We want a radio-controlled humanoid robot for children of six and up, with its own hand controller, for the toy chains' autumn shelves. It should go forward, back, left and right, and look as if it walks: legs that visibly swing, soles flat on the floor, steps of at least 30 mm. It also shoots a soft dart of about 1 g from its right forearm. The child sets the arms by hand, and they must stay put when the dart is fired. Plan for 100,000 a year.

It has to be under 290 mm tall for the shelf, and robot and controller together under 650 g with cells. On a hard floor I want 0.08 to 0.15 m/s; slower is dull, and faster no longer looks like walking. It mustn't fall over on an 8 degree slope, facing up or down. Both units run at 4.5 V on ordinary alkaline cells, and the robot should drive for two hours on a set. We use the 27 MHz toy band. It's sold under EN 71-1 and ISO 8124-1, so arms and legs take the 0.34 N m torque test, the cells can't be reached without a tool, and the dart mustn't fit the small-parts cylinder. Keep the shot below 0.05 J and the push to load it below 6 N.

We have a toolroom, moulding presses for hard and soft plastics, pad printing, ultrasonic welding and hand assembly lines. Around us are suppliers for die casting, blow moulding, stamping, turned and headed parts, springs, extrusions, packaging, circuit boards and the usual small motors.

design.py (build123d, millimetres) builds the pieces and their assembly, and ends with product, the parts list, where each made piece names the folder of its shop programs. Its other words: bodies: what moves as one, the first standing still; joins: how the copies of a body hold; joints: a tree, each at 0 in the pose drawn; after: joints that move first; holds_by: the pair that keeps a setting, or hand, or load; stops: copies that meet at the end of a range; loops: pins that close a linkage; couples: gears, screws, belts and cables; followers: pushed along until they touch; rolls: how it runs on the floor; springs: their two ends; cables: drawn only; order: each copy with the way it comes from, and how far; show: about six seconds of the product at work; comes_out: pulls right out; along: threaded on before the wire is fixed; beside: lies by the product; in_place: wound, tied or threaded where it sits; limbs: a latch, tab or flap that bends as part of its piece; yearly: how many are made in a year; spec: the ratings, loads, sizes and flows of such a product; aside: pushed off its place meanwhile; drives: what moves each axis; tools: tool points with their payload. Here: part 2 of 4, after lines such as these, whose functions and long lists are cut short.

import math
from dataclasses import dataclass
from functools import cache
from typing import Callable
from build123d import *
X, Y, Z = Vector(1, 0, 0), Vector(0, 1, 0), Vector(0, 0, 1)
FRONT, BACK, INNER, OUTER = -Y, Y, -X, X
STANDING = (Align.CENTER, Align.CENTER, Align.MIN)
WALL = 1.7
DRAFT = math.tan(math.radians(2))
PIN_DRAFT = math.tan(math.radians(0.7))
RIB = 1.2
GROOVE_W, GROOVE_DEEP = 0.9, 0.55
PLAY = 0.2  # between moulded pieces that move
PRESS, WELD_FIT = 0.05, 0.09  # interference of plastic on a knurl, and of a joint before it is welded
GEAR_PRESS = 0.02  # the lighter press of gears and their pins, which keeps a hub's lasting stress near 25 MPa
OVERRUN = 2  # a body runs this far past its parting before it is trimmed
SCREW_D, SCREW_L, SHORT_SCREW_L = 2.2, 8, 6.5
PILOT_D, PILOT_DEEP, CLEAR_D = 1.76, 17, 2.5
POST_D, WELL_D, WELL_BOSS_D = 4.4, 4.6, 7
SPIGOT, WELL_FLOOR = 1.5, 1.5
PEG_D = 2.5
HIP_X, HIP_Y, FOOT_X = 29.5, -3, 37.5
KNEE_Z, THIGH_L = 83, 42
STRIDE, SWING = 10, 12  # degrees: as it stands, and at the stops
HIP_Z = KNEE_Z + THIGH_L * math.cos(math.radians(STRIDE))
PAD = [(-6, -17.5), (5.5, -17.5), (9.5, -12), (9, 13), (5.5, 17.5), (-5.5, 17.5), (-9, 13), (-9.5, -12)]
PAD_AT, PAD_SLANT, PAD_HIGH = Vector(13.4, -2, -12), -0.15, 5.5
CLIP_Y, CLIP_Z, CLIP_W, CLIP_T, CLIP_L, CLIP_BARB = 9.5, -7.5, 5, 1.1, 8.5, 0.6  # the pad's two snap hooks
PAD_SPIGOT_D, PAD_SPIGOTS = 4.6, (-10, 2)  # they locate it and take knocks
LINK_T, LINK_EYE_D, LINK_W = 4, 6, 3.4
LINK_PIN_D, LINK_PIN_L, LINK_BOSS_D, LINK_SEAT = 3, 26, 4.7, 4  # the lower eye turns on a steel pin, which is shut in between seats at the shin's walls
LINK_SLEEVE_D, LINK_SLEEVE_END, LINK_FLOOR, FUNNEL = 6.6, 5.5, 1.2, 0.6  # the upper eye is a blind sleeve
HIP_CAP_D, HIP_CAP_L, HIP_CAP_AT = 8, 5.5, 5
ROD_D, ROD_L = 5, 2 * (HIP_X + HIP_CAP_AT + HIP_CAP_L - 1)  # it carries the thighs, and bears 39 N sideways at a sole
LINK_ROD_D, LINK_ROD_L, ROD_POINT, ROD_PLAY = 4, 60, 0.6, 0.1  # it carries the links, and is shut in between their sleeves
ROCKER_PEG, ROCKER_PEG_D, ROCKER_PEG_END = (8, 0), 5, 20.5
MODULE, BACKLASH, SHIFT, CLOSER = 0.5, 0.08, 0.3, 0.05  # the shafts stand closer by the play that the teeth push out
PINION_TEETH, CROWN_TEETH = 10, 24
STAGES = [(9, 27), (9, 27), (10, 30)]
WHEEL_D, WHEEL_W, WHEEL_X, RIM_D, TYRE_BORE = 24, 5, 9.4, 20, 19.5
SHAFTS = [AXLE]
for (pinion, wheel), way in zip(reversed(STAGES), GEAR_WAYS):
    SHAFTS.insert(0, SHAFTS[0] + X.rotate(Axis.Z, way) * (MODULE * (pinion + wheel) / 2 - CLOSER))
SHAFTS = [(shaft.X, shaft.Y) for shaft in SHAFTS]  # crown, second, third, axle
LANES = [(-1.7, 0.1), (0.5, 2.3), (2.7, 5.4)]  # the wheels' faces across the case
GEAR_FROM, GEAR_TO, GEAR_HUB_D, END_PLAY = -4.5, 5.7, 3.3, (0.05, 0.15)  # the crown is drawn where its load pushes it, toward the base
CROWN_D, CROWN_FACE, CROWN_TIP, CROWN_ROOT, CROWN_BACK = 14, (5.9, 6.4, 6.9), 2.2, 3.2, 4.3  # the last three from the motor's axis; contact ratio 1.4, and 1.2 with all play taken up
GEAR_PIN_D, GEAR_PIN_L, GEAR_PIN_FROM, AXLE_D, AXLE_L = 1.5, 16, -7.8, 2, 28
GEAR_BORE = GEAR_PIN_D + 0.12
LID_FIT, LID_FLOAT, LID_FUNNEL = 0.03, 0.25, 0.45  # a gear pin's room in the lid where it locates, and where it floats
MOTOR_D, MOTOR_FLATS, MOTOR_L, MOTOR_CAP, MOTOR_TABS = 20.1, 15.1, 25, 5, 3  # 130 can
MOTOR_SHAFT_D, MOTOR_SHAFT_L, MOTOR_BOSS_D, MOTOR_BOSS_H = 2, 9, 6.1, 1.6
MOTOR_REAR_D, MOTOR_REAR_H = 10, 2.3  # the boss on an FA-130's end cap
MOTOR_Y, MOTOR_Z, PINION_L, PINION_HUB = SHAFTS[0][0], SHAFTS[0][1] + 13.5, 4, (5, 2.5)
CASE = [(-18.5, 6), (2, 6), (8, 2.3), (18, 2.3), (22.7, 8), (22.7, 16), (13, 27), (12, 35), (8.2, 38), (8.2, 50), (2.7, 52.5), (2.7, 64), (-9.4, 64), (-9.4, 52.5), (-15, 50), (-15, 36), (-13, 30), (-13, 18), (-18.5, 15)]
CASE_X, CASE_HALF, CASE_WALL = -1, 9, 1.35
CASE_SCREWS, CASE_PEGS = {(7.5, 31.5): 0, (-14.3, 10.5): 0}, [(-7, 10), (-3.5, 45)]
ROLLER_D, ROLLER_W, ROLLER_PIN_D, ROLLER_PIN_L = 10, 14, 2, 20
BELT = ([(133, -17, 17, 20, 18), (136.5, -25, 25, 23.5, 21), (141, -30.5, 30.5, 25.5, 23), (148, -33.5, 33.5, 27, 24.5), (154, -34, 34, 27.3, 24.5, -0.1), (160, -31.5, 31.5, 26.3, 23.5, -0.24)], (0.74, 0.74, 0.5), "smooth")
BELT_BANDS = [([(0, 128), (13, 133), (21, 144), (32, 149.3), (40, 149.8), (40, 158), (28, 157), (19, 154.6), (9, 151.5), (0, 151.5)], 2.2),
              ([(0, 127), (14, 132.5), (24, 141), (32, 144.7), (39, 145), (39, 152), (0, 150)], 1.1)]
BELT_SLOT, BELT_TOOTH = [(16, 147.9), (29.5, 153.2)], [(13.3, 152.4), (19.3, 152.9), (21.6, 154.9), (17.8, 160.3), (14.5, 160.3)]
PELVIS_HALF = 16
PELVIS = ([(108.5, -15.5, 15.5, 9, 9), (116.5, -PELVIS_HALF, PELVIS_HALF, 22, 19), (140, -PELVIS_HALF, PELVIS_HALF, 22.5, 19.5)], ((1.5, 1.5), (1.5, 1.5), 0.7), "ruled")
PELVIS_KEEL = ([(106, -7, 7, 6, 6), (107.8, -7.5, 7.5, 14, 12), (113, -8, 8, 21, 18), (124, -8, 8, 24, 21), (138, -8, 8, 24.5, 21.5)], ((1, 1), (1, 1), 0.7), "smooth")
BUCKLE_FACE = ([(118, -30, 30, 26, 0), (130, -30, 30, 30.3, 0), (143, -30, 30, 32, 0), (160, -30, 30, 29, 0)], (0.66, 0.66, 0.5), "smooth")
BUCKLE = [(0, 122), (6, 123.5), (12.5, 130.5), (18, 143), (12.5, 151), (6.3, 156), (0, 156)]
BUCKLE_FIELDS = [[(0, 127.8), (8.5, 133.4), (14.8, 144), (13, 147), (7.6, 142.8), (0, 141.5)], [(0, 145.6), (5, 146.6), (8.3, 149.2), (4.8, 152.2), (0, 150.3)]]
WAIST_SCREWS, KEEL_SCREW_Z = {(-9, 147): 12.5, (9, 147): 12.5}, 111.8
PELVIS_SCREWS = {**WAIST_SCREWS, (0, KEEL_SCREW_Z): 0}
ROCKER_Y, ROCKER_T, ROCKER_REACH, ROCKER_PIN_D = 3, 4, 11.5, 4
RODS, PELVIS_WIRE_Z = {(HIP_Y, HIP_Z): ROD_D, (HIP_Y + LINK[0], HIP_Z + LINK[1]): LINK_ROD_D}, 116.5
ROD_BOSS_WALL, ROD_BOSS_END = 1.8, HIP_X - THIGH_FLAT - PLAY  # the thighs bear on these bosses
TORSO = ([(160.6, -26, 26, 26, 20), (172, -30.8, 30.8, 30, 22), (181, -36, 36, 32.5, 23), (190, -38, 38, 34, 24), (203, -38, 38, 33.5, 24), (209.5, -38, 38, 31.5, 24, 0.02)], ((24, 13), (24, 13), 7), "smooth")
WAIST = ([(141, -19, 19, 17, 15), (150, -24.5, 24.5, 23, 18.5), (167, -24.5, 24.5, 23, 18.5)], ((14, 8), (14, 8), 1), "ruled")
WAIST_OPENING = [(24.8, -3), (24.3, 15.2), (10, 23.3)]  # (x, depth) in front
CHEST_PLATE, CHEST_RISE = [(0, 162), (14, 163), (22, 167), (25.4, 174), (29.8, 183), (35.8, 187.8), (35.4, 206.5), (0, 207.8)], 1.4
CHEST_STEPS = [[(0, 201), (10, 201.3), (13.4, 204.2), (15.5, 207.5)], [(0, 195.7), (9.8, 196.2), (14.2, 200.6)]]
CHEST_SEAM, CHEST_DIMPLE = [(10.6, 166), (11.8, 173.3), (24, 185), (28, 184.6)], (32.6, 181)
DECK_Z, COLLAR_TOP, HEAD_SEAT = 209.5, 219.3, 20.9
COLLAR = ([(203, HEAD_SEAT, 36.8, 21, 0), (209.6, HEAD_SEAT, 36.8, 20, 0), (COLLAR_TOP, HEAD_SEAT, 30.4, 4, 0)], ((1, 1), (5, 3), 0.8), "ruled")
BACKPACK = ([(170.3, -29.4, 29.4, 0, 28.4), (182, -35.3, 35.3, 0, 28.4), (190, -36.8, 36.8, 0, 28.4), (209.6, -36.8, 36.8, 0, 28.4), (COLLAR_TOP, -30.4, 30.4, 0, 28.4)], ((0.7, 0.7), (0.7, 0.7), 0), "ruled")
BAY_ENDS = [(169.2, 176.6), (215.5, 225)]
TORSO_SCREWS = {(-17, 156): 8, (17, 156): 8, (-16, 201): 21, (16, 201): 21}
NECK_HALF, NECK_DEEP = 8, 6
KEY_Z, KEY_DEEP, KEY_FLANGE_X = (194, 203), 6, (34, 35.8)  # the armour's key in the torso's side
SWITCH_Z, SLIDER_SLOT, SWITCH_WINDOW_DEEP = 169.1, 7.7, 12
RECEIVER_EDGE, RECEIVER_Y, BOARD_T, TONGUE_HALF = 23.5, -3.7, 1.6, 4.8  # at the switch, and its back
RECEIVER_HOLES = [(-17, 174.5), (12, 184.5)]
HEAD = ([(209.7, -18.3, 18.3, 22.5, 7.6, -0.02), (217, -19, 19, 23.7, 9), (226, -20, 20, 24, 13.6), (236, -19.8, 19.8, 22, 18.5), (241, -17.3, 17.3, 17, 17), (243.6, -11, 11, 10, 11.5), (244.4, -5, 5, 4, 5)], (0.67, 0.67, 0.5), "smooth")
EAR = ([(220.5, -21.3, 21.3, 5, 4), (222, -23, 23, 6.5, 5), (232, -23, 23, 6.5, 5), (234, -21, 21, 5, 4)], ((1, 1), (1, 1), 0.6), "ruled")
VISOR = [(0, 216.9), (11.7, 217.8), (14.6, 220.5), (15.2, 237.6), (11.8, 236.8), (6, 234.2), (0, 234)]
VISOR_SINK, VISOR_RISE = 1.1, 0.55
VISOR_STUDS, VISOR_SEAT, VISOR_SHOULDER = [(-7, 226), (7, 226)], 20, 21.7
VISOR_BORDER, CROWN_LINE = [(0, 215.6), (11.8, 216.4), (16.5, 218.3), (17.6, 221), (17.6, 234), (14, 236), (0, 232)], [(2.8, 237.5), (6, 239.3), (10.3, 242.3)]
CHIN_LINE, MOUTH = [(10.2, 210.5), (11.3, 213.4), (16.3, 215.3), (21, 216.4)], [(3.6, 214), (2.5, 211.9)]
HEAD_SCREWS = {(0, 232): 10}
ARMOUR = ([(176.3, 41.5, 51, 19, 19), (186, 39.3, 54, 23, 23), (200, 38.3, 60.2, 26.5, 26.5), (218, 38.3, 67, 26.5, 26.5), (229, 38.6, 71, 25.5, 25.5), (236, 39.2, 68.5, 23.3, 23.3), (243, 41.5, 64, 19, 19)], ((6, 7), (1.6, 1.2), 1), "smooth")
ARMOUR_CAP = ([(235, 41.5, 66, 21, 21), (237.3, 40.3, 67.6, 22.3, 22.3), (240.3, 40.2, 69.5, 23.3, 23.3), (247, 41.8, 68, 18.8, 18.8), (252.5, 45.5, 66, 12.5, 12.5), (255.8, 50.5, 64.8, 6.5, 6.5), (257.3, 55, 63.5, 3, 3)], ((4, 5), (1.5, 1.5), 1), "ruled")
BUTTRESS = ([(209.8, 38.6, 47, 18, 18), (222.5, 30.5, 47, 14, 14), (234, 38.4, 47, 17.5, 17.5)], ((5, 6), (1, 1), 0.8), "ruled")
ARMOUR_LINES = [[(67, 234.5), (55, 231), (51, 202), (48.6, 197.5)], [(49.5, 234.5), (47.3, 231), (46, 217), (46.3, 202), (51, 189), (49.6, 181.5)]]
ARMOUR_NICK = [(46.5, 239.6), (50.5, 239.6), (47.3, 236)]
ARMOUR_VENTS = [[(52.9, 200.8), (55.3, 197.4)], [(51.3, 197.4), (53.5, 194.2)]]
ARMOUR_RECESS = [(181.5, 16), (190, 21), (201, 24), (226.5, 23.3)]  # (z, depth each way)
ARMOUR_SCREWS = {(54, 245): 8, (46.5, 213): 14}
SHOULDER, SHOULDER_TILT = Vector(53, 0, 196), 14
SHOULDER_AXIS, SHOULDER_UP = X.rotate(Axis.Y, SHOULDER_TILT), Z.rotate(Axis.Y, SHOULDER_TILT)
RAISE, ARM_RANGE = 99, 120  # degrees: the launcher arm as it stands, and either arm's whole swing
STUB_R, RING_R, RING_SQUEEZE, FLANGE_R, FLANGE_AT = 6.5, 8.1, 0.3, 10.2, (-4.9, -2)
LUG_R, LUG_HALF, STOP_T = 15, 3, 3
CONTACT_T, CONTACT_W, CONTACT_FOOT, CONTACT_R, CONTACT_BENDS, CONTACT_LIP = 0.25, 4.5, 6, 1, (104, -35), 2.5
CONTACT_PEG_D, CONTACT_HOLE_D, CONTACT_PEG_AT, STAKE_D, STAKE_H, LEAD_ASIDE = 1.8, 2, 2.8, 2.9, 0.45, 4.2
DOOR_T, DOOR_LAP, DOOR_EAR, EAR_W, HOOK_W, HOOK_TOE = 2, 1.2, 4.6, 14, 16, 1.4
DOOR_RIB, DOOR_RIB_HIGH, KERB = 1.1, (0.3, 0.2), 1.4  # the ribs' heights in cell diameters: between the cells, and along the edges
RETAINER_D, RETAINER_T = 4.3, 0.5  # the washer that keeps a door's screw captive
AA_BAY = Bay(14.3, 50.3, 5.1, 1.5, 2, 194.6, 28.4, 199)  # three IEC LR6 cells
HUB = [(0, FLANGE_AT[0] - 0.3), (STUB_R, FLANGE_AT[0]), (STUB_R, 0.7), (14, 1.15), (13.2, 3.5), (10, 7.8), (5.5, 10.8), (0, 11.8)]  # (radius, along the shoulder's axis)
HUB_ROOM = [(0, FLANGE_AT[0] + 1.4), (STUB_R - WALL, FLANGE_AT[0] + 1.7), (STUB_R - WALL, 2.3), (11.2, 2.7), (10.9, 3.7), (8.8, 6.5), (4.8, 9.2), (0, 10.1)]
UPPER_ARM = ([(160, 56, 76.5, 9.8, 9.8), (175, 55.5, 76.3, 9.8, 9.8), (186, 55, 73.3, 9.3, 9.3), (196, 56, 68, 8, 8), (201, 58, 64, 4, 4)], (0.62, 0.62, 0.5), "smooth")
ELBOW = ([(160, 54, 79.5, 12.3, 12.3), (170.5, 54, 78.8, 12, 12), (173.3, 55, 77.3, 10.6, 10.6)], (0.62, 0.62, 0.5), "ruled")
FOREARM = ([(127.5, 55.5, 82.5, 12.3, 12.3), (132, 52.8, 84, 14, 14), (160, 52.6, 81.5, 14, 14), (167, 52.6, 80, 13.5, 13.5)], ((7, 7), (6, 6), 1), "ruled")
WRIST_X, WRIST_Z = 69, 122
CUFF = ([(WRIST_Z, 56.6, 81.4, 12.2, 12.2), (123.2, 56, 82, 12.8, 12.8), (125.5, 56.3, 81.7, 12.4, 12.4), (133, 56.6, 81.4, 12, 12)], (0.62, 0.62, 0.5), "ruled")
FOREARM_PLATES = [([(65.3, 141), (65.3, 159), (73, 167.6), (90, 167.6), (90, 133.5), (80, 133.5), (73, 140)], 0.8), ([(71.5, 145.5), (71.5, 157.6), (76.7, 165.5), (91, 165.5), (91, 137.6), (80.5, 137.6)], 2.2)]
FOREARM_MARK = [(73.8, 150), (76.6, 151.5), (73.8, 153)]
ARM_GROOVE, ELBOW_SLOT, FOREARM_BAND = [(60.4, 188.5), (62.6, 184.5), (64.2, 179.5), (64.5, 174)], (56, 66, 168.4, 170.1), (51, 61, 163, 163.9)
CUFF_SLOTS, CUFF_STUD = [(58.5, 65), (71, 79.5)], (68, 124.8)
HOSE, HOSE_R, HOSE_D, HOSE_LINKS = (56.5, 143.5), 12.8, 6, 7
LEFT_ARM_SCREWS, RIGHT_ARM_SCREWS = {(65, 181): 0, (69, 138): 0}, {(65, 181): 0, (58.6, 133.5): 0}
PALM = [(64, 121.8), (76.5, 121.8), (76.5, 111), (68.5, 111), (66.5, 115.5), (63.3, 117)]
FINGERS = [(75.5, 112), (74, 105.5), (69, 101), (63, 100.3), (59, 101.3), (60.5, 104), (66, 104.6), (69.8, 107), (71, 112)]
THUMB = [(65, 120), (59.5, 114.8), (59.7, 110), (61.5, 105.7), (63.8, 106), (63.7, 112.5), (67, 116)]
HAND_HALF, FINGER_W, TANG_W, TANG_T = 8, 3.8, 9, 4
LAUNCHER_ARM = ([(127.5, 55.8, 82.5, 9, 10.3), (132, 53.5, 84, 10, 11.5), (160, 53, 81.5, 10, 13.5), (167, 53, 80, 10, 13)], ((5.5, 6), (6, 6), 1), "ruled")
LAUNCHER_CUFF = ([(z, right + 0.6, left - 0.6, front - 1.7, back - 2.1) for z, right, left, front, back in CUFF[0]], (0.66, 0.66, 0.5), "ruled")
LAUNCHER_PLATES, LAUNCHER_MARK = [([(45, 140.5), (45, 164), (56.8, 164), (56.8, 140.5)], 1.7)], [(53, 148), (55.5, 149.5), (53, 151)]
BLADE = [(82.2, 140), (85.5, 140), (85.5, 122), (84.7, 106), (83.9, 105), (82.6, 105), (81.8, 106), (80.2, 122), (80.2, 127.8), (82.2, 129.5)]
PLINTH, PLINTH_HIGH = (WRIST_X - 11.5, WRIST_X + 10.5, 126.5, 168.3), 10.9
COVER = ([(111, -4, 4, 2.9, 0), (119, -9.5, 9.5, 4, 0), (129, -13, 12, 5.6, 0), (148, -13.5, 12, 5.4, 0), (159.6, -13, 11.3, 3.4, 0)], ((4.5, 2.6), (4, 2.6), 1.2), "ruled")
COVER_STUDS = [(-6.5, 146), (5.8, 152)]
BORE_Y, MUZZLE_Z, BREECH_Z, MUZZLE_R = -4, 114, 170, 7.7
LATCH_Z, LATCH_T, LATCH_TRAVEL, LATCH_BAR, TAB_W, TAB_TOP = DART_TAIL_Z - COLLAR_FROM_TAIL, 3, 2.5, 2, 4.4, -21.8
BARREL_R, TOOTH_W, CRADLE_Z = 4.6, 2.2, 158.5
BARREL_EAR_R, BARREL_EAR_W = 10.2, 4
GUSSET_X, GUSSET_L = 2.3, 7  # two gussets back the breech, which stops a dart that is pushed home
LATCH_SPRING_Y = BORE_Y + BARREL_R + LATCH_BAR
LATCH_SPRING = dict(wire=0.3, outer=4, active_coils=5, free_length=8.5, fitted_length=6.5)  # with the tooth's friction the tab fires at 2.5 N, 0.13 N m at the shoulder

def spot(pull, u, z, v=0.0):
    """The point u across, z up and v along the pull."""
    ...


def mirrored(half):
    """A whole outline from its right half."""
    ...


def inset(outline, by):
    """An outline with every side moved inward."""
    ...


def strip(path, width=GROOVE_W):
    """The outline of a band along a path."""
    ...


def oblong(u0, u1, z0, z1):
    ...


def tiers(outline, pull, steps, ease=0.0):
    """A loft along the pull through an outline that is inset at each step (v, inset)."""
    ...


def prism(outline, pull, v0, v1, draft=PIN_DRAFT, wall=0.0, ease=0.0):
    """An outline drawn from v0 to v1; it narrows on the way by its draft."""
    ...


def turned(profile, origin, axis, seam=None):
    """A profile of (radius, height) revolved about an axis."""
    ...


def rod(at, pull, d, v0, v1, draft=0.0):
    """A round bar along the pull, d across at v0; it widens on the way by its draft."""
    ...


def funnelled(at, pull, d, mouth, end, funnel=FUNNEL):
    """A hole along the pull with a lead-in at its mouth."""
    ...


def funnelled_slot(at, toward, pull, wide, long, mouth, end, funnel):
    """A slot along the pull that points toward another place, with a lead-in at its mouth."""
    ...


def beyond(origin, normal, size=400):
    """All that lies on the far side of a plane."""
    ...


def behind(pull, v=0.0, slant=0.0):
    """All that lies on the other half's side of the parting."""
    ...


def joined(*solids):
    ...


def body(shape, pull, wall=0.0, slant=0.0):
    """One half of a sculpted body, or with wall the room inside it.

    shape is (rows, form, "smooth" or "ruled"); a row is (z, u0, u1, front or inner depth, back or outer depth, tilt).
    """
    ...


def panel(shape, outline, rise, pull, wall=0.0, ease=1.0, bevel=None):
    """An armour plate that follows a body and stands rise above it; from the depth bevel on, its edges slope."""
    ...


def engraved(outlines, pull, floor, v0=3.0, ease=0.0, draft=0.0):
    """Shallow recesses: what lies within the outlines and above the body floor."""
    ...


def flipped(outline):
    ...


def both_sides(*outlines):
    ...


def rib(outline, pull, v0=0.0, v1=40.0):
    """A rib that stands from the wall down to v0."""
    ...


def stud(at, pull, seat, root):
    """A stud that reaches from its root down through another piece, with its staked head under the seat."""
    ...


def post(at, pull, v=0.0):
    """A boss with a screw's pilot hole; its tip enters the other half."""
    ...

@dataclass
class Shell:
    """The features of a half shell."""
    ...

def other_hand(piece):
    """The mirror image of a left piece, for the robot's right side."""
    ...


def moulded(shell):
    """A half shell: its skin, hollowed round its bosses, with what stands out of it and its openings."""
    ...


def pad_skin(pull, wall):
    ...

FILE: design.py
def thigh_pad():
    """A black cap over the end of the hip rod. Two hooks snap it into the thigh; a blade prises it off, a fingernail can't."""
    spigots = [rod((0, z), OUTER, PAD_SPIGOT_D, PAD_SLANT * z + low, PAD_SLANT * z + high, draft) for z in PAD_SPIGOTS for low, high, draft in ((-2.2, 0.4, 0), (0.4, PAD_HIGH - 1, DRAFT))]
    cores = [rod((0, z), OUTER, PAD_SPIGOT_D - 2.2, PAD_SLANT * z - 3, PAD_SLANT * z + PAD_HIGH - 2, -DRAFT) for z in PAD_SPIGOTS]
    steps = [(0.6, 0, 0), (-CLIP_L + 0.12, 0.1, 0.12), (-CLIP_L, CLIP_BARB + 0.1, 0.13), (-CLIP_L - 0.5, CLIP_BARB + 0.1, 0.14), (-CLIP_L - 2, 0, 0.16)]  # (height, outward, draft)
    hook = Solid.make_loft([Wire.make_polygon([(PAD_SLANT * CLIP_Z + x, y, z) for y, z in oblong(CLIP_Y - CLIP_T + less, CLIP_Y + out, CLIP_Z - CLIP_W / 2 + less, CLIP_Z + CLIP_W / 2 - less)]) for x, out, less in steps], ruled=True)
    field = tiers(PAD, OUTER, [(PAD_HIGH - 0.45, 5.2), (PAD_HIGH + 0.5, 4.2)], 1).rotate(Axis.Y, math.degrees(math.atan(PAD_SLANT)))
    return Shell(pad_skin, OUTER, raised=[*spigots, hook, hook.mirror(Plane.XZ)], recesses=[field], bores=cores, slant=PAD_SLANT, wall=1.6)


def make_thigh_pad():
    return moulded(thigh_pad())


def make_leg_link():
    """Its sleeve points to the pelvis, and shuts the link rod in."""
    with BuildPart() as link:
        with BuildSketch():
            Circle(LINK_SLEEVE_D / 2)
            with Locations((0, -THIGH_L)):
                Circle(LINK_EYE_D / 2)
            Rectangle(LINK_W, THIGH_L, align=(Align.CENTER, Align.MAX))
        extrude(amount=LINK_T / 2, both=True, taper=1)
        with Locations((0, 0, LINK_T / 2)):
            Cone(LINK_SLEEVE_D / 2 - 0.1, LINK_SLEEVE_D / 2 - 0.15, LINK_SLEEVE_END - LINK_T / 2, align=STANDING)
        with Locations((0, 0, LINK_SLEEVE_END)):
            CounterSinkHole(LINK_ROD_D / 2 + 0.07, LINK_ROD_D / 2 + FUNNEL, LINK_SLEEVE_END + LINK_T / 2 - LINK_FLOOR, 60)
        with Locations(Location((0, -THIGH_L, -LINK_T / 2), (180, 0, 0))):
            CounterSinkHole(LINK_PIN_D / 2 + 0.07, LINK_PIN_D / 2 + FUNNEL, LINK_T, 90)
    return link.part


def pointed_rod(d, length):
    with BuildPart() as bar:
        Cylinder(d / 2, length)
        chamfer(bar.edges().filter_by(GeomType.CIRCLE), ROD_POINT)
    return bar.part


def make_leg_rod():
    """It slides through the pelvis, and centres itself between its caps. Its knurls under the caps are drawn plain."""
    return pointed_rod(ROD_D, ROD_L)


def make_link_rod():
    return pointed_rod(LINK_ROD_D, LINK_ROD_L)


def make_hip_cap():
    with BuildPart() as cap:
        Cone(HIP_CAP_D / 2, HIP_CAP_D / 2 - 0.1, HIP_CAP_L, align=STANDING)
        Cylinder((ROD_D - PRESS) / 2, HIP_CAP_L - 1, align=STANDING, mode=Mode.SUBTRACT)
    return cap.part


def tooth_angle(teeth, shift, r):
    """Half the angle that an involute tooth spans at the radius r."""
    pitch, angle = MODULE * teeth / 2, math.radians(20)
    base = pitch * math.cos(angle)
    involute = lambda r: math.tan(math.acos(base / r)) - math.acos(base / r)
    return (MODULE * (math.pi / 2 + 2 * shift * math.tan(angle)) - BACKLASH) / (2 * pitch) + involute(pitch) - involute(max(r, base))


def gear_face(teeth, shift):
    """An involute wheel with a tooth on +x."""
    pitch = MODULE * teeth / 2
    base, root, tip = pitch * math.cos(math.radians(20)), pitch + MODULE * (shift - 1.25), pitch + MODULE * (shift + (0.9 if teeth > 17 else 0.85))
    half = lambda r: tooth_angle(teeth, shift, r)
    foot, edges = max(root, base), []
    for k in range(teeth):
        at = lambda r, side, tooth=k: X.rotate(Axis.Z, math.degrees(2 * math.pi * tooth / teeth + side * half(r))) * r
        for side in (-1, 1):
            edges.append(Edge.make_three_point_arc(at(foot, side), at((foot + tip) / 2, side), at(tip, side)))
            if foot > root:
                edges.append(Edge.make_line(at(root, side), at(foot, side)))
        edges += [Edge.make_line(at(tip, -1), at(tip, 1)), Edge.make_line(at(root, 1), at(root, -1, k + 1))]
    face = Face(Wire(edges))
    return face if face.normal_at().Z > 0 else -face


def toothed(teeth, shift, z0, z1):
    return Solid.extrude(gear_face(teeth, shift).moved(Pos(0, 0, z0)), Z * (z1 - z0))


def gear_hub(d, z_wide):
    """A hub from wall to wall of the case, thickest at its wheel."""
    return turned([(0, GEAR_FROM), (d / 2 - 0.1, GEAR_FROM), (d / 2, z_wide), (d / 2 - 0.1, GEAR_TO), (0, GEAR_TO)], Vector(), Z)


def make_pinion():
    """A plain hub behind the teeth shares the grip on the shaft."""
    d, length = PINION_HUB
    with BuildPart() as pinion:
        add(toothed(PINION_TEETH, SHIFT, 0, PINION_L))
        with Locations((0, 0, PINION_L)):
            Cone(d / 2, d / 2 - 0.05, length, align=STANDING)
        Hole((MOTOR_SHAFT_D - GEAR_PRESS) / 2)
    return pinion.part


def crown_tooth(r):
    """A face gear's tooth at the radius r: the rack that rolls with the pinion there."""
    rolling = r * PINION_TEETH / CROWN_TEETH
    flank = math.tan(math.acos(MODULE * PINION_TEETH / 2 * math.cos(math.radians(20)) / rolling))
    half = lambda depth: rolling * (math.pi / PINION_TEETH - tooth_angle(PINION_TEETH, SHIFT, rolling)) - BACKLASH + (depth - rolling) * flank
    return [(-half(CROWN_ROOT), -CROWN_ROOT), (half(CROWN_ROOT), -CROWN_ROOT), (half(CROWN_TIP), -CROWN_TIP), (-half(CROWN_TIP), -CROWN_TIP)]


def make_crown_gear():
    with BuildPart() as gear:
        with Locations((0, 0, -CROWN_BACK)):
            Cylinder(CROWN_D / 2, CROWN_BACK - CROWN_ROOT, align=STANDING)
        for r in CROWN_FACE:
            with BuildSketch(Plane.YZ.offset(r)):
                Polygon(*crown_tooth(r), align=None)
        tooth = loft(ruled=True, mode=Mode.PRIVATE)
        with PolarLocations(0, CROWN_TEETH):
            add(tooth)
        add(toothed(STAGES[0][0], SHIFT, -CROWN_ROOT, LANES[0][1] + 0.3))
        add(gear_hub(GEAR_HUB_D, 0))
        Hole(GEAR_BORE / 2)
    return gear.part


def compound_gear(stage):
    """The wheel of one stage and the pinion of the next."""
    with BuildPart() as gear:
        add(toothed(STAGES[stage][1], -SHIFT, *LANES[stage]))
        add(toothed(STAGES[stage + 1][0], SHIFT, LANES[stage][1], min(LANES[stage + 1][1] + 0.3, GEAR_TO)))
        add(gear_hub(GEAR_HUB_D, LANES[stage][0]))
        Hole(GEAR_BORE / 2)
    return gear.part


def make_second_gear():
    return compound_gear(0)


def make_third_gear():
    return compound_gear(1)


def make_output_gear():
    with BuildPart() as gear:
        add(toothed(STAGES[2][1], -SHIFT, *LANES[2]))
        add(gear_hub(AXLE_D + 2.6, LANES[2][0]))
        Hole((AXLE_D - GEAR_PRESS) / 2)
    return gear.part


def make_axle():
    """Knurled where the gear and the wheels are pressed on; drawn plain."""
    with BuildPart() as axle:
        Cylinder(AXLE_D / 2, AXLE_L)
        chamfer(axle.edges().filter_by(GeomType.CIRCLE), 0.2)
    return axle.part


def make_wheel():
    with BuildPart() as wheel:
        with BuildSketch(Plane.XZ):
            Polygon(((AXLE_D - PRESS) / 2, 0), (RIM_D / 2 + 0.7, 0), (RIM_D / 2 + 0.7, 0.9), (RIM_D / 2, 0.9), (RIM_D / 2 - 0.05, WHEEL_W), (RIM_D / 2 - 1.3, WHEEL_W), (RIM_D / 2 - 1.4, 1.4), (2.5, 1.4), (2.4, WHEEL_W), ((AXLE_D - PRESS) / 2, WHEEL_W), align=None)
        revolve(axis=Axis.Z)
    return wheel.part


def make_tyre():
    with BuildPart() as tyre:
        with BuildSketch(Plane.XZ):
            Polygon((TYRE_BORE / 2, 0.9), (WHEEL_D / 2 - 0.5, 0.9), (WHEEL_D / 2, 1.5), (WHEEL_D / 2, WHEEL_W - 0.6), (WHEEL_D / 2 - 0.5, WHEEL_W), (TYRE_BORE / 2, WHEEL_W), align=None)
        revolve(axis=Axis.Z)
    return tyre.part


def make_roller():
    r, half, bore = ROLLER_D / 2, ROLLER_W / 2, ROLLER_PIN_D / 2 + 0.07
    with BuildPart() as roller:
        with BuildSketch(Plane.XZ):
            Polygon((bore, 0), (r, 0), (r - 0.1, half - 0.6), (r - 0.7, half), (r - 1.3, half), (r - 1.4, 1), (2.2, 1), (2.1, half), (bore + 0.09, half), align=None)
            mirror(about=Plane.XZ)
        revolve(axis=Axis.Z)
    return roller.part


def case_skin(pull, wall):
    return prism(CASE, pull, -OVERRUN, CASE_HALF - wall, wall=wall, ease=1.5 * (wall < 0.5))


def motor_can(grow, z0, z1):
    """The can's section, its flats facing x."""
    return Solid.make_cylinder(MOTOR_D / 2 + grow, z1 - z0, Plane((0, 0, z0))) & Solid.make_box(MOTOR_FLATS + 2 * grow, 30, 99, Plane((-MOTOR_FLATS / 2 - grow, -15, z0 - 1)))


def gearcase_half(pull):
    """It cradles the motor by its flats and bosses. The gear pins are pressed into the base, and the lid's funnels find their other ends.

    The third gear's pin locates the lid, the second's clocks it in a slot, and the crown's has room all round.
    """
    if pull == INNER:
        face, screws = END_PLAY[0] - GEAR_FROM, dict(posts=CASE_SCREWS)
        pin_holes = [funnelled(at, pull, GEAR_PIN_D - GEAR_PRESS, face, -GEAR_PIN_FROM, 0.25) for at in SHAFTS[:3]]
    else:
        face, screws = END_PLAY[1] + GEAR_TO, dict(wells=CASE_SCREWS)
        crown, second, third = SHAFTS[:3]
        close, roomy, floor = GEAR_PIN_D + LID_FIT, GEAR_PIN_D + LID_FLOAT, GEAR_PIN_FROM + GEAR_PIN_L + 0.05
        pin_holes = [funnelled(at, pull, d, face, floor, LID_FUNNEL) for at, d in ((crown, roomy), (third, close))]
        pin_holes.append(funnelled_slot(second, third, pull, close, roomy, face, floor, LID_FUNNEL))
    inside = [rod(at, pull, 4.4, face, 12, DRAFT) for at in SHAFTS] + [rib(oblong(-16, 10, MOTOR_Z - RIB, MOTOR_Z - 0.1), pull, 0, 10)]
    place, top = Pos(0, MOTOR_Y, MOTOR_Z), MOTOR_Z + MOTOR_L
    notches = [place * motor_can(0.1, 0, MOTOR_L + 0.1), place * Solid.make_cylinder(MOTOR_BOSS_D / 2 + 0.05, 4, Plane((0, 0, -3)))]
    notches += [place * Solid.make_cylinder(MOTOR_REAR_D / 2 + 0.05, 5, Plane((0, 0, MOTOR_L - 1))), prism(oblong(MOTOR_Y - 8, MOTOR_Y + 8, top - 1, top + 4), pull, -3, MOTOR_REAR_D / 4)]  # a saddle for the end cap, clear of the terminals
    bores = [rod(SHAFTS[3], pull, AXLE_D + 0.12, 0, 12)]
    pegs = [rod(at, pull, PEG_D, CASE_HALF - 0.5, CASE_HALF + 2.5) for at in CASE_PEGS]
    return Shell(case_skin, pull, inside=inside, raised=pegs, notches=notches + pin_holes, bores=bores, wall=CASE_WALL, **screws)


def make_gearcase_base():
    return moulded(gearcase_half(INNER))


def make_gearcase_lid():
    return moulded(gearcase_half(OUTER))


def make_motor():
    with BuildPart() as motor:
        add(motor_can(0, 0, MOTOR_L - MOTOR_CAP))
        fillet(motor.faces().sort_by(Axis.Z)[0].edges(), 0.9)
        add(motor_can(-0.5, MOTOR_L - MOTOR_CAP, MOTOR_L))  # plastic end cap
        with Locations((0, 0, -MOTOR_BOSS_H)):
            Cylinder(MOTOR_BOSS_D / 2, MOTOR_BOSS_H, align=STANDING)
        with Locations((0, 0, MOTOR_L)):
            Cylinder(MOTOR_REAR_D / 2, MOTOR_REAR_H, align=STANDING)
        Cylinder(MOTOR_SHAFT_D / 2 + 0.02, 2 * MOTOR_BOSS_H + 2, mode=Mode.SUBTRACT)
        with Locations((0, -MOTOR_D * 0.33, MOTOR_L), (0, MOTOR_D * 0.33, MOTOR_L)):
            Box(2, 0.4, MOTOR_TABS, align=STANDING)  # terminals
    return motor.part


def make_motor_shaft():
    """Only the end that shows; its knurl is left plain."""
    with BuildPart() as shaft:
        with Locations((0, 0, -MOTOR_SHAFT_L)):
            Cylinder(MOTOR_SHAFT_D / 2, MOTOR_SHAFT_L + MOTOR_BOSS_H + 0.9, align=STANDING)
        chamfer(shaft.edges().group_by(Axis.Z)[0], 0.2)
    return shaft.part


def make_pin(d, length):
    with BuildPart() as pin:
        Cylinder(d / 2, length, align=STANDING)
        chamfer(pin.edges().filter_by(GeomType.CIRCLE), d / 10)
    return pin.part


def make_screw(length):
    with BuildPart() as screw:
        with BuildSketch(Plane.XZ):
            Polygon((0, -length), (0.2, -length), (SCREW_D / 2, 1.76 - length), (SCREW_D / 2, 0), (2.1, 0), (2.1, 1.06), (1.4, 1.83), (0, 1.83), align=None)
        revolve(axis=Axis.Z)
        with Locations((0, 0, 1.83)):
            Box(2.2, 0.5, 1.8, mode=Mode.SUBTRACT)  # cross recess
            Box(0.5, 2.2, 1.8, mode=Mode.SUBTRACT)
    return screw.part


def pelvis_skin(pull, wall):
    parts = [body(shape, pull, wall) for shape in (BELT, PELVIS, PELVIS_KEEL)]
    parts += [panel(BELT, mirrored(outline), rise, pull, wall) for outline, rise in BELT_BANDS if wall < WALL or rise > 2]
    if pull == FRONT:
        parts.append(panel(BUCKLE_FACE, mirrored(BUCKLE), 0, pull, wall, 2))
    return joined(*parts)


def waist_opening(pull):
    """The opening in the belt's top that fits round the torso's waist."""
    less = 0 if pull == FRONT else WAIST[0][1][3] - WAIST[0][1][4]
    corners = [(x, max(v - less, -3)) for x, v in WAIST_OPENING]
    return Solid.extrude(Face(Wire.make_polygon([spot(pull, x, 151, v) for x, v in mirrored(corners)])), Z * 14)


def pelvis_half(pull):
    """The front carries the two rods of the hips in bosses, the back the rocker; their upper screws pass through the torso's waist."""
    notches = [waist_opening(pull), prism(oblong(-20, 20, PELVIS_WIRE_Z - 2.2, PELVIS_WIRE_Z + 2.2), pull, -3, 3.2 if pull == FRONT else 1.5)]
    slots = engraved(both_sides(strip(BELT_SLOT, 2)), pull, body(BELT, pull, 0.5 - BELT_BANDS[0][1]), ease=0.8)
    if pull == FRONT:
        bosses = [rod(at, way, d + 2 * ROD_BOSS_WALL, ROD_BOSS_END, PELVIS_HALF - WALL + 0.1, PIN_DRAFT) for at, d in RODS.items() for way in (OUTER, INNER)]
        holes = [(joined(*[funnelled(at, way, d + ROD_PLAY, ROD_BOSS_END, 12, 0.4) for at, d in RODS.items()]), way) for way in (OUTER, INNER)]
        fields = engraved([mirrored(field) for field in BUCKLE_FIELDS], pull, body(BUCKLE_FACE, pull, 0.5), ease=0.6)
        teeth = [prism(outline, pull, 13, 23.2, DRAFT) for outline in both_sides(BELT_TOOTH)]
        return Shell(pelvis_skin, pull, posts=PELVIS_SCREWS, raised=teeth + bosses, notches=notches, recesses=slots + fields, side_holes=holes)
    room = ROCKER_PEG[0] * math.sin(math.radians(SWING)) + ROCKER_PEG_D / 2 + 0.6
    notches += [prism(outline, pull, -3, HIP_Y + ROCKER_PEG[0] + ROCKER_PEG_D / 2 + 0.6) for outline in both_sides(oblong(12, 20, HIP_Z - room, HIP_Z + room))]
    shoulder = ROCKER_Y + ROCKER_T + PLAY
    pivot = turned([(0.9, 0), (ROCKER_PIN_D / 2 - 0.3, 0), (ROCKER_PIN_D / 2 - 0.05, 0.3), (ROCKER_PIN_D / 2 + 0.05, shoulder), (2.8, shoulder), (3.1, 30), (0.5, 30)], Z * HIP_Z, pull)
    webs = [rib(oblong(-RIB / 2, RIB / 2, HIP_Z + low, HIP_Z + high), pull, shoulder + 0.4, 30) for low, high in ((2.4, 8), (-9.5, -2.4))]
    webs.append(rib(oblong(-POST_D / 2, POST_D / 2, KEEL_SCREW_Z - 5, KEEL_SCREW_Z - 2.6), pull, 0, 30))  # ties the low boss to the keel
    return Shell(pelvis_skin, pull, wells=PELVIS_SCREWS, inside=[pivot, *webs], notches=notches, recesses=slots)


def make_pelvis_front():
    return moulded(pelvis_half(FRONT))


def make_pelvis_back():
    return moulded(pelvis_half(BACK))


def make_rocker():
    """Its two forks take the pegs of the thighs, so that one leg goes back when the other goes forward."""
    jaw_r, prong, relief = 1.8, 3, 0.8
    jaw = jaw_r + ROCKER_PEG_D / 2 + PLAY
    high = 2 * (jaw - jaw_r + relief + prong)
    with BuildPart() as rocker:
        with BuildSketch(Plane.XY.offset(ROCKER_T / 2)):
            Rectangle(2 * ROCKER_REACH, high)
            with GridLocations(2 * ROCKER_REACH, 0, 2, 1):
                Rectangle(6.6, high - 2 * prong, mode=Mode.SUBTRACT)
            with GridLocations(2 * ROCKER_REACH, 2 * jaw, 2, 2):
                Circle(jaw_r)
        extrude(amount=ROCKER_T / 2, both=True, taper=1)
        with Locations((0, 0, ROCKER_T)):
            Cone(3.3, 3.2, ROCKER_Y - HIP_Y - ROD_D / 2 - PLAY, align=STANDING)  # runs against the hip rod
        Hole(ROCKER_PIN_D / 2 + 0.12)
    return rocker.part


def bay_room(bay, wall):
    return prism(bay.outline, BACK, bay.floor - wall, bay.face + 5, -PIN_DRAFT, -wall)


def contact_places(bay):
    """(side, row) of the two single contacts, minus first, and of the two that bridge a pair of cells."""
    return [(-1, -1), (1, 1)], [(1, -0.5), (-1, 0.5)]

def bay_features(bay):
    """Saddles and the contacts' staked pegs in a bay, the door's kerbs, the boss of the door's screw, and the holes for leads, hook and screw."""
    rows = bay.rows
    seat, r = bay.floor + CONTACT_T, CONTACT_PEG_D / 2
    stake = [(0, bay.floor - 0.5), (r, bay.floor - 0.5), (r, seat), (STAKE_D / 2, seat), (STAKE_D / 2, seat + STAKE_H), (0, seat + STAKE_H)]
    raised = [turned(stake, spot(BACK, *at), BACK) for at in bay.pegs]
    beds = [Solid.make_cylinder(bay.cell_d / 2 + 0.02, 80, Plane((-40, bay.axis, z), z_dir=X)) for z in rows]
    raised += [prism(oblong(x - RIB / 2, x + RIB / 2, rows[0] - bay.pitch / 2 - 0.5, rows[2] + bay.pitch / 2 + 0.5), BACK, bay.floor - 0.5, bay.axis - bay.cell_d / 5).cut(*beds) for x in (-10, 10)]
    edge = 1.5 * bay.pitch + PLAY + 0.05
    raised += [prism(oblong(1 - bay.half, bay.half - 1, bay.z + s * edge, bay.z + s * (edge + KERB)), BACK, bay.face - 1, bay.face + DOOR_T) for s in (-1, 1)]
    bores = [rod(bay.lead_hole(*at), BACK, 2, bay.floor - 3, bay.floor + 1) for at in contact_places(bay)[0]]
    bores += [rod(bay.screw, BACK, PILOT_D, bay.face - SCREW_L - 1, bay.face + 1), rod(bay.screw, BACK, RETAINER_D + 0.4, bay.face - RETAINER_T - PLAY, bay.face + 1)]
    bores += [prism(oblong(bay.hook - 0.1, bay.hook + 3, bay.ear_z - HOOK_W / 2 - PLAY, bay.ear_z + HOOK_W / 2 + PLAY), BACK, bay.face - 3, bay.face + 1, 0)]
    end = bay.face - SCREW_L + 0.5
    web = rib(oblong(bay.half + 0.5, bay.screw[0] + 4, bay.ear_z - POST_D / 2 + 0.3, bay.ear_z + POST_D / 2 - 0.3), BACK, end, bay.face)
    return [rod(bay.screw, BACK, POST_D, end, bay.face, PIN_DRAFT), web], raised, bores


def door(bay):
    """It lies between two kerbs, hooks under the shell on one side and is screwed on the other. With its ribs a pull of 70 N bows it by 1.5, and it stays hooked."""
    reach, hook, slide = bay.half + DOOR_LAP, bay.hook, HOOK_TOE + 0.1
    with BuildPart() as plate:
        with BuildSketch():
            RectangleRounded(2 * reach, 3 * bay.pitch, 1)
            with Locations((hook, bay.z - bay.ear_z)):
                Rectangle(6, HOOK_W, align=(Align.MIN, Align.CENTER))
            with Locations((reach, bay.z - bay.ear_z)):
                RectangleRounded(2 * (bay.screw[0] + 3 - reach), EAR_W, 3)
        extrude(amount=DOOR_T)
        for apart, high in zip((bay.pitch, 3 * bay.pitch - DOOR_RIB - PLAY), DOOR_RIB_HIGH):
            with BuildSketch():
                with Locations((-slide / 2, -apart / 2), (-slide / 2, apart / 2)):
                    Rectangle(2 * (bay.half - PLAY) - slide, DOOR_RIB)
            extrude(amount=-high * bay.cell_d, taper=0.7)
        with BuildSketch(Plane.XZ.offset(bay.ear_z - bay.z)):
            Polygon((hook, 0), (hook, -WALL - 0.1), (hook - HOOK_TOE, -WALL - 0.1), (hook - HOOK_TOE, -WALL - 1.2), (hook + 1.3, -WALL - 1.2), (hook + 1.3, 0), align=None)
        extrude(amount=HOOK_W / 2, both=True)
        with Locations((bay.screw[0], bay.z - bay.ear_z)):
            Hole(CLEAR_D / 2)
    return plate.part


def make_robot_door():
    return door(AA_BAY)


def make_retainer():
    with BuildPart() as washer:
        Cylinder(RETAINER_D / 2, RETAINER_T, align=STANDING)
        Hole(PILOT_D / 2)
    return washer.part


def contact_leg(bay):
    """The straight length that brings a contact's knee to the cell's axis."""
    lean, middle = math.radians(CONTACT_BENDS[0]), CONTACT_R + CONTACT_T / 2
    return round((bay.axis - bay.floor - CONTACT_T / 2 - middle * (1 - math.cos(lean))) / math.sin(lean), 1)


def contact(bay, fingers):
    """A foot that is staked to the bay's floor, with a spring finger for each cell."""
    at, way, edges = Vector(0, 0, CONTACT_T / 2), X, []
    for length, bend in zip((CONTACT_FOOT, contact_leg(bay), CONTACT_LIP), (*CONTACT_BENDS, 0)):
        edges.append(Edge.make_line(at, at := at + way * length))
        if bend:
            pivot = at + way.rotate(Axis.Y, -math.copysign(90, bend)) * (CONTACT_R + CONTACT_T / 2)
            edges.append(Edge.make_tangent_arc(at, way, at := pivot + (at - pivot).rotate(Axis.Y, -bend)))
            way = way.rotate(Axis.Y, -bend)
    rows = [(k - (fingers - 1) / 2) * bay.pitch for k in range(fingers)]
    with BuildPart() as leaf:
        with BuildSketch(Plane.YZ) as section_:
            with Locations((0, CONTACT_T / 2)):
                Rectangle(CONTACT_W, CONTACT_T)
        finger = sweep(section_.sketch, Wire(edges), mode=Mode.PRIVATE)
        with Locations(*[(0, y, 0) for y in rows]):
            add(finger)
        Box(CONTACT_FOOT - 1, rows[-1] - rows[0] + CONTACT_W, CONTACT_T, align=(Align.MIN, Align.CENTER, Align.MIN))
        with Locations(*[(CONTACT_PEG_AT, y, 0) for y in rows]):
            Hole(CONTACT_HOLE_D / 2)
    return leaf.part


def make_aa_end_contact():
    return contact(AA_BAY, 1)


def make_aa_bridge_contact():
    return contact(AA_BAY, 2)


def make_cell(bay):
    with BuildPart() as cell:
        Cylinder(bay.cell_d / 2, bay.cell_l - 1.2, align=STANDING)
        chamfer(cell.edges().filter_by(GeomType.CIRCLE), 0.45)
        Cylinder(bay.nub_d / 2, bay.cell_l, align=STANDING)
    return cell.part


def head_seat(wall):
    """The hollow in the backpack's top in which the back of the head stands."""
    return prism(oblong(-HEAD_SEAT, HEAD_SEAT, DECK_Z - 0.1, 230), BACK, -4, AA_BAY.floor - WALL + wall, -PIN_DRAFT if wall else PIN_DRAFT, -wall)


def torso_skin(pull, wall):
    parts = [body(shape, pull, wall) for shape in (TORSO, WAIST)]
    if pull == FRONT:
        collar = body(COLLAR, pull, wall)
        return joined(*parts, panel(TORSO, mirrored(CHEST_PLATE), CHEST_RISE, pull, wall, 2), collar, collar.mirror(Plane.YZ))
    skin = joined(*parts, body(BACKPACK, pull, wall)).cut(head_seat(wall))
    if wall:  # above and below the cells, the bay's wall is the backpack's
        skin = skin.cut(*[prism(oblong(-45, 45, *span), pull, AA_BAY.floor - wall, 35, -PIN_DRAFT, WALL - wall) for span in BAY_ENDS])
    return skin.cut(bay_room(AA_BAY, wall))


def torso_half(pull):
    """The halves trap the neck and the armours' keys; the back holds the cells and the receiver, whose tongue rests in a slot of the front."""
    notches = [prism(oblong(-NECK_HALF - 0.1, NECK_HALF + 0.1, DECK_Z - 4, DECK_Z + 1), pull, -3, NECK_DEEP + 0.1)]
    notches += [prism(outline, pull, -3, KEY_DEEP + 0.1) for outline in both_sides(oblong(33, 41, KEY_Z[0] - 0.1, KEY_Z[1] + 0.1))]
    bores = [rod(at, pull, POST_D + 0.5 if pull == FRONT else WELL_BOSS_D + 0.4 + 2 * (8 + reach) * PIN_DRAFT, 8, 30, PIN_DRAFT) for at, reach in WAIST_SCREWS.items()]
    if pull == FRONT:
        notches.append(prism(oblong(-TONGUE_HALF - 0.3, TONGUE_HALF + 0.3, WAIST[0][0][0] - 1, WAIST[0][0][0] + 3), pull, -3, BOARD_T - RECEIVER_Y + 0.05))
        top = SWITCH_Z + SLIDER_SLOT / 2
        notches.append(prism(oblong(23, 36, top - SLIDER_SLOT, top), pull, -3, SWITCH_WINDOW_DEEP))
        notches.append(prism(oblong(23, RECEIVER_EDGE + 1.85, top - SLIDER_SLOT - 2, top - 1), pull, -3, 10.3))  # room for the slider's lower ear
        keeper = rib(oblong(RECEIVER_EDGE + 1.8, 34, top + 0.1, top + 0.1 + RIB), pull, 3)  # over its upper ear
        lines = [strip([*flipped(step[:0:-1]), *step[1:]], 1) for step in CHEST_STEPS] + both_sides(strip(CHEST_SEAM))
        marks = engraved(lines, pull, body(TORSO, pull, 0.5 - CHEST_RISE))
        floor = body(TORSO, pull, GROOVE_DEEP)
        marks += [rod((s * CHEST_DIMPLE[0], CHEST_DIMPLE[1]), pull, 3.6, 10, 40).cut(floor) for s in (-1, 1)]
        marks += engraved(both_sides(oblong(5, 6.2, 153, 160)), pull, body(WAIST, pull, 0.6))
        return Shell(torso_skin, pull, posts=TORSO_SCREWS, inside=[keeper], notches=notches, recesses=marks, bores=bores)
    inside, raised, holes = bay_features(AA_BAY)
    raised += [post(at, pull, RECEIVER_Y + SPIGOT) & rod(at, pull, 8, RECEIVER_Y, AA_BAY.floor - 1) for at in RECEIVER_HOLES]
    return Shell(torso_skin, pull, wells=TORSO_SCREWS, inside=inside, raised=raised, notches=notches, hollows=[head_seat(0)], bores=bores + holes)


def make_torso_front():
    return moulded(torso_half(FRONT))


def make_torso_back():
    return moulded(torso_half(BACK))


def head_skin(pull, wall):
    neck = prism(oblong(-NECK_HALF, NECK_HALF, DECK_Z - 4, DECK_Z + 6), pull, -OVERRUN, NECK_DEEP - wall, wall=wall)
    return joined(body(HEAD, pull, wall), body(EAR, pull, wall), neck)


def head_half(pull):
    flange = prism(oblong(-NECK_HALF - 2.5, NECK_HALF + 2.5, DECK_Z - 4, DECK_Z - WALL - 0.3), pull, 0, NECK_DEEP + 2.5)
    if pull == BACK:
        return Shell(head_skin, pull, wells=HEAD_SCREWS, raised=[flange])
    marks = engraved([inset(mirrored(VISOR), -0.12)], pull, body(HEAD, pull, VISOR_SINK), ease=1.5)
    floor = body(HEAD, pull, GROOVE_DEEP)
    marks += engraved([*both_sides(strip(CHIN_LINE)), *[oblong(-x, x, z - 0.5, z + 0.5) for x, z in MOUTH]], pull, floor, 1.5, draft=PIN_DRAFT)
    marks += engraved([mirrored(VISOR_BORDER)], pull, floor, 9, 1.5) + engraved([strip([*flipped(CROWN_LINE[::-1]), *CROWN_LINE], 0.7)], pull, floor, 9, draft=PIN_DRAFT)
    return Shell(head_skin, pull, posts=HEAD_SCREWS, inside=[rod(at, pull, 6, VISOR_SEAT, 30, DRAFT) for at in VISOR_STUDS], raised=[flange], recesses=marks, bores=[rod(at, pull, d, v, 30) for at in VISOR_STUDS for d, v in ((PEG_D + PLAY, VISOR_SEAT - 1), (PEG_D + 1.3, VISOR_SHOULDER))], wall=2.4)


def make_head_front():
    return moulded(head_half(FRONT))


def make_head_back():
    return moulded(head_half(BACK))


def make_visor():
    with BuildPart() as visor:
        add(prism(mirrored(VISOR), FRONT, 3, 45, 0, ease=1.5))
        add(body(HEAD, FRONT, -VISOR_RISE), mode=Mode.INTERSECT)
        add(body(HEAD, FRONT, VISOR_SINK - 0.25), mode=Mode.SUBTRACT)
        add([stud(at, FRONT, VISOR_SEAT, VISOR_SHOULDER + 1) for at in VISOR_STUDS])
        add([rod(at, FRONT, PEG_D + 0.9, VISOR_SHOULDER, HEAD[0][2][3] - 0.6, DRAFT) for at in VISOR_STUDS])
    return visor.part


def on_shoulder(along, up):
    """(x, z) of a point along the shoulder's axis and above it."""
    point = SHOULDER + SHOULDER_AXIS * along + SHOULDER_UP * up
    return point.X, point.Z


def armour_recess(pull, wall):
    slope = math.tan(math.radians(SHOULDER_TILT))
    rows = [(z, SHOULDER.X + (z - SHOULDER.Z) * slope, 78, deep, deep) for z, deep in ARMOUR_RECESS]
    if wall:  # its walls run on to the armour's front and back
        return prism([(rows[0][1], rows[0][0]), (78, rows[0][0]), (78, rows[-1][0]), (rows[-1][1], rows[-1][0])], pull, -4, 30, -PIN_DRAFT, 0.15 - wall)
    return body((rows, ((0.5, 0.5), (0.5, 0.5), 0), "ruled"), pull)


def armour_skin(pull, wall):
    key = prism(oblong(KEY_FLANGE_X[0], 44, *KEY_Z), pull, -OVERRUN, KEY_DEEP - wall, wall=wall)
    return joined(*[body(shape, pull, wall) for shape in (ARMOUR, ARMOUR_CAP, BUTTRESS)], key).cut(armour_recess(pull, wall))


def armour_half(pull):
    """The halves squeeze the arm's friction ring; a block in each stops the arm's two lugs, at both ends of the swing."""
    flange = prism(oblong(*KEY_FLANGE_X, KEY_Z[0] - 2.5, KEY_Z[1] + 2.5), pull, 0, KEY_DEEP)
    seat = turned([(0, -3), (RING_R - RING_SQUEEZE, -3), (RING_R - RING_SQUEEZE, 2), (0, 2)], SHOULDER, SHOULDER_AXIS, -pull)
    end = math.radians(ARM_RANGE)
    near = LUG_HALF * math.sin(end) - LUG_R * math.cos(end) + 0.15
    stop = rib([on_shoulder(s, -t * pull.Y) for s, t in oblong(FLANGE_AT[0], -0.7, near, near + STOP_T)], pull, LUG_HALF + 0.05, 30)
    marks = engraved([*map(strip, ARMOUR_LINES), *[strip(vent, 1.4) for vent in ARMOUR_VENTS]], pull, body(ARMOUR, pull, GROOVE_DEEP), 12) if pull == FRONT else []
    if pull == FRONT:
        marks += engraved([ARMOUR_NICK], pull, joined(*[body(shape, pull, GROOVE_DEEP) for shape in (ARMOUR, ARMOUR_CAP)]), 12)
    screws = dict(posts=ARMOUR_SCREWS) if pull == FRONT else dict(wells=ARMOUR_SCREWS)
    return Shell(armour_skin, pull, inside=[stop], raised=[flange], notches=[seat], hollows=[armour_recess(pull, 0)], recesses=marks, **screws)


@cache
def make_left_armour_front():
    return moulded(armour_half(FRONT))


@cache
def make_left_armour_back():
    return moulded(armour_half(BACK))


def make_right_armour_front():
    return other_hand(make_left_armour_front())


def make_right_armour_back():
    return other_hand(make_left_armour_back())


def make_friction_ring():
    """55 Shore A, squeezed by a fifth: it holds about 0.28 N m, twice what the arm's weight and a finger on the firing tab ask."""
    with BuildPart() as ring:
        with Locations((0, 0, FLANGE_AT[1] + 0.1)):
            Cylinder(RING_R, 2.4, align=STANDING)
        Hole(STUB_R - 0.05)
    return ring.part


def arm_skin(forearm, cuff, plates, plinth=None):
    def skin(pull, wall):
        profile = [tuple(p + (q - p) * wall / WALL for p, q in zip(a, b)) for a, b in zip(HUB, HUB_ROOM)]
        hub = turned(profile, SHOULDER, SHOULDER_AXIS, -pull).cut(behind(pull, -OVERRUN))
        parts = [body(shape, pull, wall) for shape in (UPPER_ARM, ELBOW, forearm, cuff)]
        parts += [panel(forearm, outline, rise, pull, wall, 0, 14) for outline, rise in plates if wall < WALL or rise > 1.8]
        if plinth and pull == FRONT:
            parts.append(prism(oblong(*plinth), pull, -OVERRUN, PLINTH_HIGH - wall, DRAFT, wall))
        return joined(*parts, hub)
    return skin


def shoulder_flange(pull):
    """It keeps the arm in the armour; its lugs run between the stops."""
    low, high = FLANGE_AT
    ring = turned([(STUB_R - 1, low - 0.1), (FLANGE_R, low + 0.15), (FLANGE_R, high - 0.15), (STUB_R - 1, high + 0.05)], SHOULDER, SHOULDER_AXIS, -pull)
    lugs = [prism([on_shoulder(s, t * way) for s, t in oblong(low + 0.2, high - 0.2, FLANGE_R - 1.5, LUG_R)], pull, -1, LUG_HALF, 0) for way in (-1, 1)]
    return ring.fuse(*lugs).cut(behind(pull))


def cuff_marks(cuff, pull):
    return engraved([oblong(a, b, CUFF_STUD[1] - 0.9, CUFF_STUD[1] + 0.9) for a, b in CUFF_SLOTS], pull, body(cuff, pull, 0.5), ease=0.7)


def upper_arm_marks(pull):
    """The groove down the front of the upper arm, and the slot in the elbow's ring."""
    if pull == BACK:
        return []
    return engraved([strip(ARM_GROOVE, 1.4)], pull, body(UPPER_ARM, pull, GROOVE_DEEP)) + engraved([oblong(*ELBOW_SLOT)], pull, body(ELBOW, pull, 0.5), ease=0.7)


def cuff_stud(cuff, pull):
    return turned([(0, -0.8), (1.5, -0.8), (1.4, 0.5), (0.8, 1.1), (0, 1.2)], spot(pull, *CUFF_STUD, cuff[0][2][4]), pull)


def hose(pull):
    """A ribbed loop on the inside of the left forearm."""
    ends = [spot(pull, *HOSE) + X.rotate(Axis.Y, 180 + 156 * (k / HOSE_LINKS - 0.5)) * HOSE_R for k in range(HOSE_LINKS + 1)]
    r, links = HOSE_D / 2, []
    for a, b in zip(ends, ends[1:]):
        length = (b - a).length
        links.append(turned([(0, -0.6), (r - 0.8, -0.6), (r, 0.7), (r, length - 0.7), (r - 0.8, length + 0.6), (0, length + 0.6)], a, (b - a).normalized(), -pull))
    return joined(*links).cut(behind(pull)).cut(beyond(X * (FOREARM[0][2][1] + 1.3), X, 600))


def left_arm_half(pull):
    marks = cuff_marks(CUFF, pull) + engraved([FOREARM_MARK], pull, body(FOREARM, pull, 0.5 - FOREARM_PLATES[1][1]))
    marks += upper_arm_marks(pull) + engraved([oblong(*FOREARM_BAND)], pull, body(FOREARM, pull, 0.5), 1, draft=PIN_DRAFT)
    tang = prism(oblong(WRIST_X + 1 - TANG_W / 2 - 0.1, WRIST_X + 1 + TANG_W / 2 + 0.1, WRIST_Z - 1, WRIST_Z + 3), pull, -3, TANG_T / 2 + 0.1)
    screws = dict(posts=LEFT_ARM_SCREWS) if pull == FRONT else dict(wells=LEFT_ARM_SCREWS)
    return Shell(arm_skin(FOREARM, CUFF, FOREARM_PLATES), pull, raised=[shoulder_flange(pull), hose(pull), cuff_stud(CUFF, pull)], notches=[tang], recesses=marks, **screws)


def make_left_arm_front():
    return moulded(left_arm_half(FRONT))


def make_left_arm_back():
    return moulded(left_arm_half(BACK))


def two_way(outline, front, back, ease=0.0, bevel=0.0):
    """An outline drawn both ways from y = 0, with draft."""
    steps = [(-back, back * DRAFT + bevel), *[(bevel - back, back * DRAFT)] * bool(bevel), (0, 0), *[(front - bevel, front * DRAFT)] * bool(bevel), (front, front * DRAFT + bevel)]
    return tiers(outline, FRONT, steps, ease)


def palm_pocket(grow=0.0):
    return prism(inset(PALM, 2.2 - grow), BACK, 2.2 - HAND_HALF - grow, HAND_HALF + 1, -DRAFT)


def finger_grooves():
    line = strip([(76.8, 110.9), *FINGERS[1:4], (60.8, 99)], 2)
    return [prism(line, BACK, k * FINGER_W - GROOVE_W / 2, k * FINGER_W + GROOVE_W / 2, 0) for k in (-1, 0, 1)]


def make_hand():
    x = WRIST_X + 1
    tang = mirrored([(TANG_W / 2, 120.5), (TANG_W / 2, WRIST_Z + WALL + 0.2), (TANG_W / 2 + 2.5, WRIST_Z + WALL + 0.2), (TANG_W / 2 + 2.5, WRIST_Z + WALL + 2.4)])
    with BuildPart() as hand:
        add(two_way(PALM, HAND_HALF, HAND_HALF, 0.8, 0.7))
        add(two_way(THUMB, 6.5, 1.5, 1.2, 0.6))
        with BuildPart(mode=Mode.ADD):
            add(two_way(FINGERS, 2 * FINGER_W, 2 * FINGER_W, 1.5, 0.6))
            add(finger_grooves(), mode=Mode.SUBTRACT)
        add(two_way([(x + u, z) for u, z in tang], TANG_T / 2, TANG_T / 2))
        add(palm_pocket(), mode=Mode.SUBTRACT)  # cored from behind
    return hand.part


def along_bore(profile, y=BORE_Y):
    """A profile of (radius, z) turned about the launcher's bore."""
    return turned(profile, Vector(WRIST_X, y, 0), Z, Y)


def right_arm_half(pull):
    """The halves hold the barrel; the front has the slot that guides the latch, the back the seat of its spring."""
    blade = tiers(BLADE, pull, [(0, 0), (8, 0.25)]) & Solid.extrude(Face(Wire.make_polygon([spot(pull, 70, z, v) for z, v in ((103, -1), (103, 2.2), (122, 5), (142, 5.5), (142, -1))])), X * 25)
    mouth = [along_bore([(0, WRIST_Z - 2), (MUZZLE_R + 0.15, WRIST_Z - 2), (MUZZLE_R + 0.15, WRIST_Z + 2.5), (0, WRIST_Z + 2.5)], 0)]
    marks = upper_arm_marks(pull) + cuff_marks(LAUNCHER_CUFF, pull) + engraved([LAUNCHER_MARK], pull, body(LAUNCHER_ARM, pull, 0.5 - LAUNCHER_PLATES[0][1]))
    raised = [shoulder_flange(pull), blade, *[cuff_stud(LAUNCHER_CUFF, pull)] * (pull == BACK)]
    cradle = rib(oblong(WRIST_X - 6, WRIST_X + 6, CRADLE_Z, CRADLE_Z + RIB), pull, 0.3 - BORE_Y if pull == FRONT else BORE_Y + BARREL_R - 0.25, 16)
    cradle = cradle.cut(along_bore([(0, 150), (BARREL_R - 0.25, 150), (BARREL_R - 0.25, 165), (0, 165)]))
    cheeks = [rib(oblong(x - 1.2, x + 1.2, WRIST_Z + 1, WRIST_Z + 4), pull, BARREL_EAR_W / 2 + 0.04, 16) for x in (WRIST_X - BARREL_EAR_R, WRIST_X + BARREL_EAR_R)]
    latch = (WRIST_X, LATCH_Z - LATCH_T / 2)
    skin = arm_skin(LAUNCHER_ARM, LAUNCHER_CUFF, LAUNCHER_PLATES, PLINTH)
    if pull == FRONT:
        mouth.append(prism(oblong(WRIST_X - 4.35, WRIST_X + 4.35, WRIST_Z - 2, WRIST_Z + 2.5), pull, -3, -BORE_Y + 4.3))
        breech = rib(oblong(WRIST_X - 4.5, WRIST_X + 4.5, BREECH_Z + 0.2, BREECH_Z + 0.2 + RIB), pull, 0.5, 16)
        gussets = [rib(oblong(x - RIB / 2, x + RIB / 2, BREECH_Z + RIB, BREECH_Z + GUSSET_L), pull, 0.5, 16) for x in (WRIST_X - GUSSET_X, WRIST_X + GUSSET_X)]
        half = BARREL_R + LATCH_BAR + 0.3
        bores = [prism(oblong(WRIST_X - half, WRIST_X + half, LATCH_Z - LATCH_T - 0.15, LATCH_Z + 0.1), pull, 7, 20, 0), *[rod((WRIST_X + u, z), pull, PEG_D + PLAY, 8, 20) for u, z in COVER_STUDS]]
        return Shell(skin, pull, posts=RIGHT_ARM_SCREWS, inside=[cradle, breech, *gussets, *cheeks], raised=raised, notches=mouth, recesses=marks, bores=bores)
    seat = LATCH_SPRING_Y + LATCH_SPRING["fitted_length"]
    spring_seat = turned([(0, seat - 1.5), (1.3, seat - 1.5), (1.5, seat), (2.3, seat), (2.4, 16), (0, 16)], spot(pull, *latch), pull)
    return Shell(skin, pull, wells=RIGHT_ARM_SCREWS, inside=[cradle, spring_seat, *cheeks], raised=raised, notches=mouth, recesses=marks)


def make_right_arm_front():
    return other_hand(moulded(right_arm_half(FRONT)))


def make_right_arm_back():
    return other_hand(moulded(right_arm_half(BACK)))


def cover_skin(pull, wall):
    return body(COVER, pull, wall)
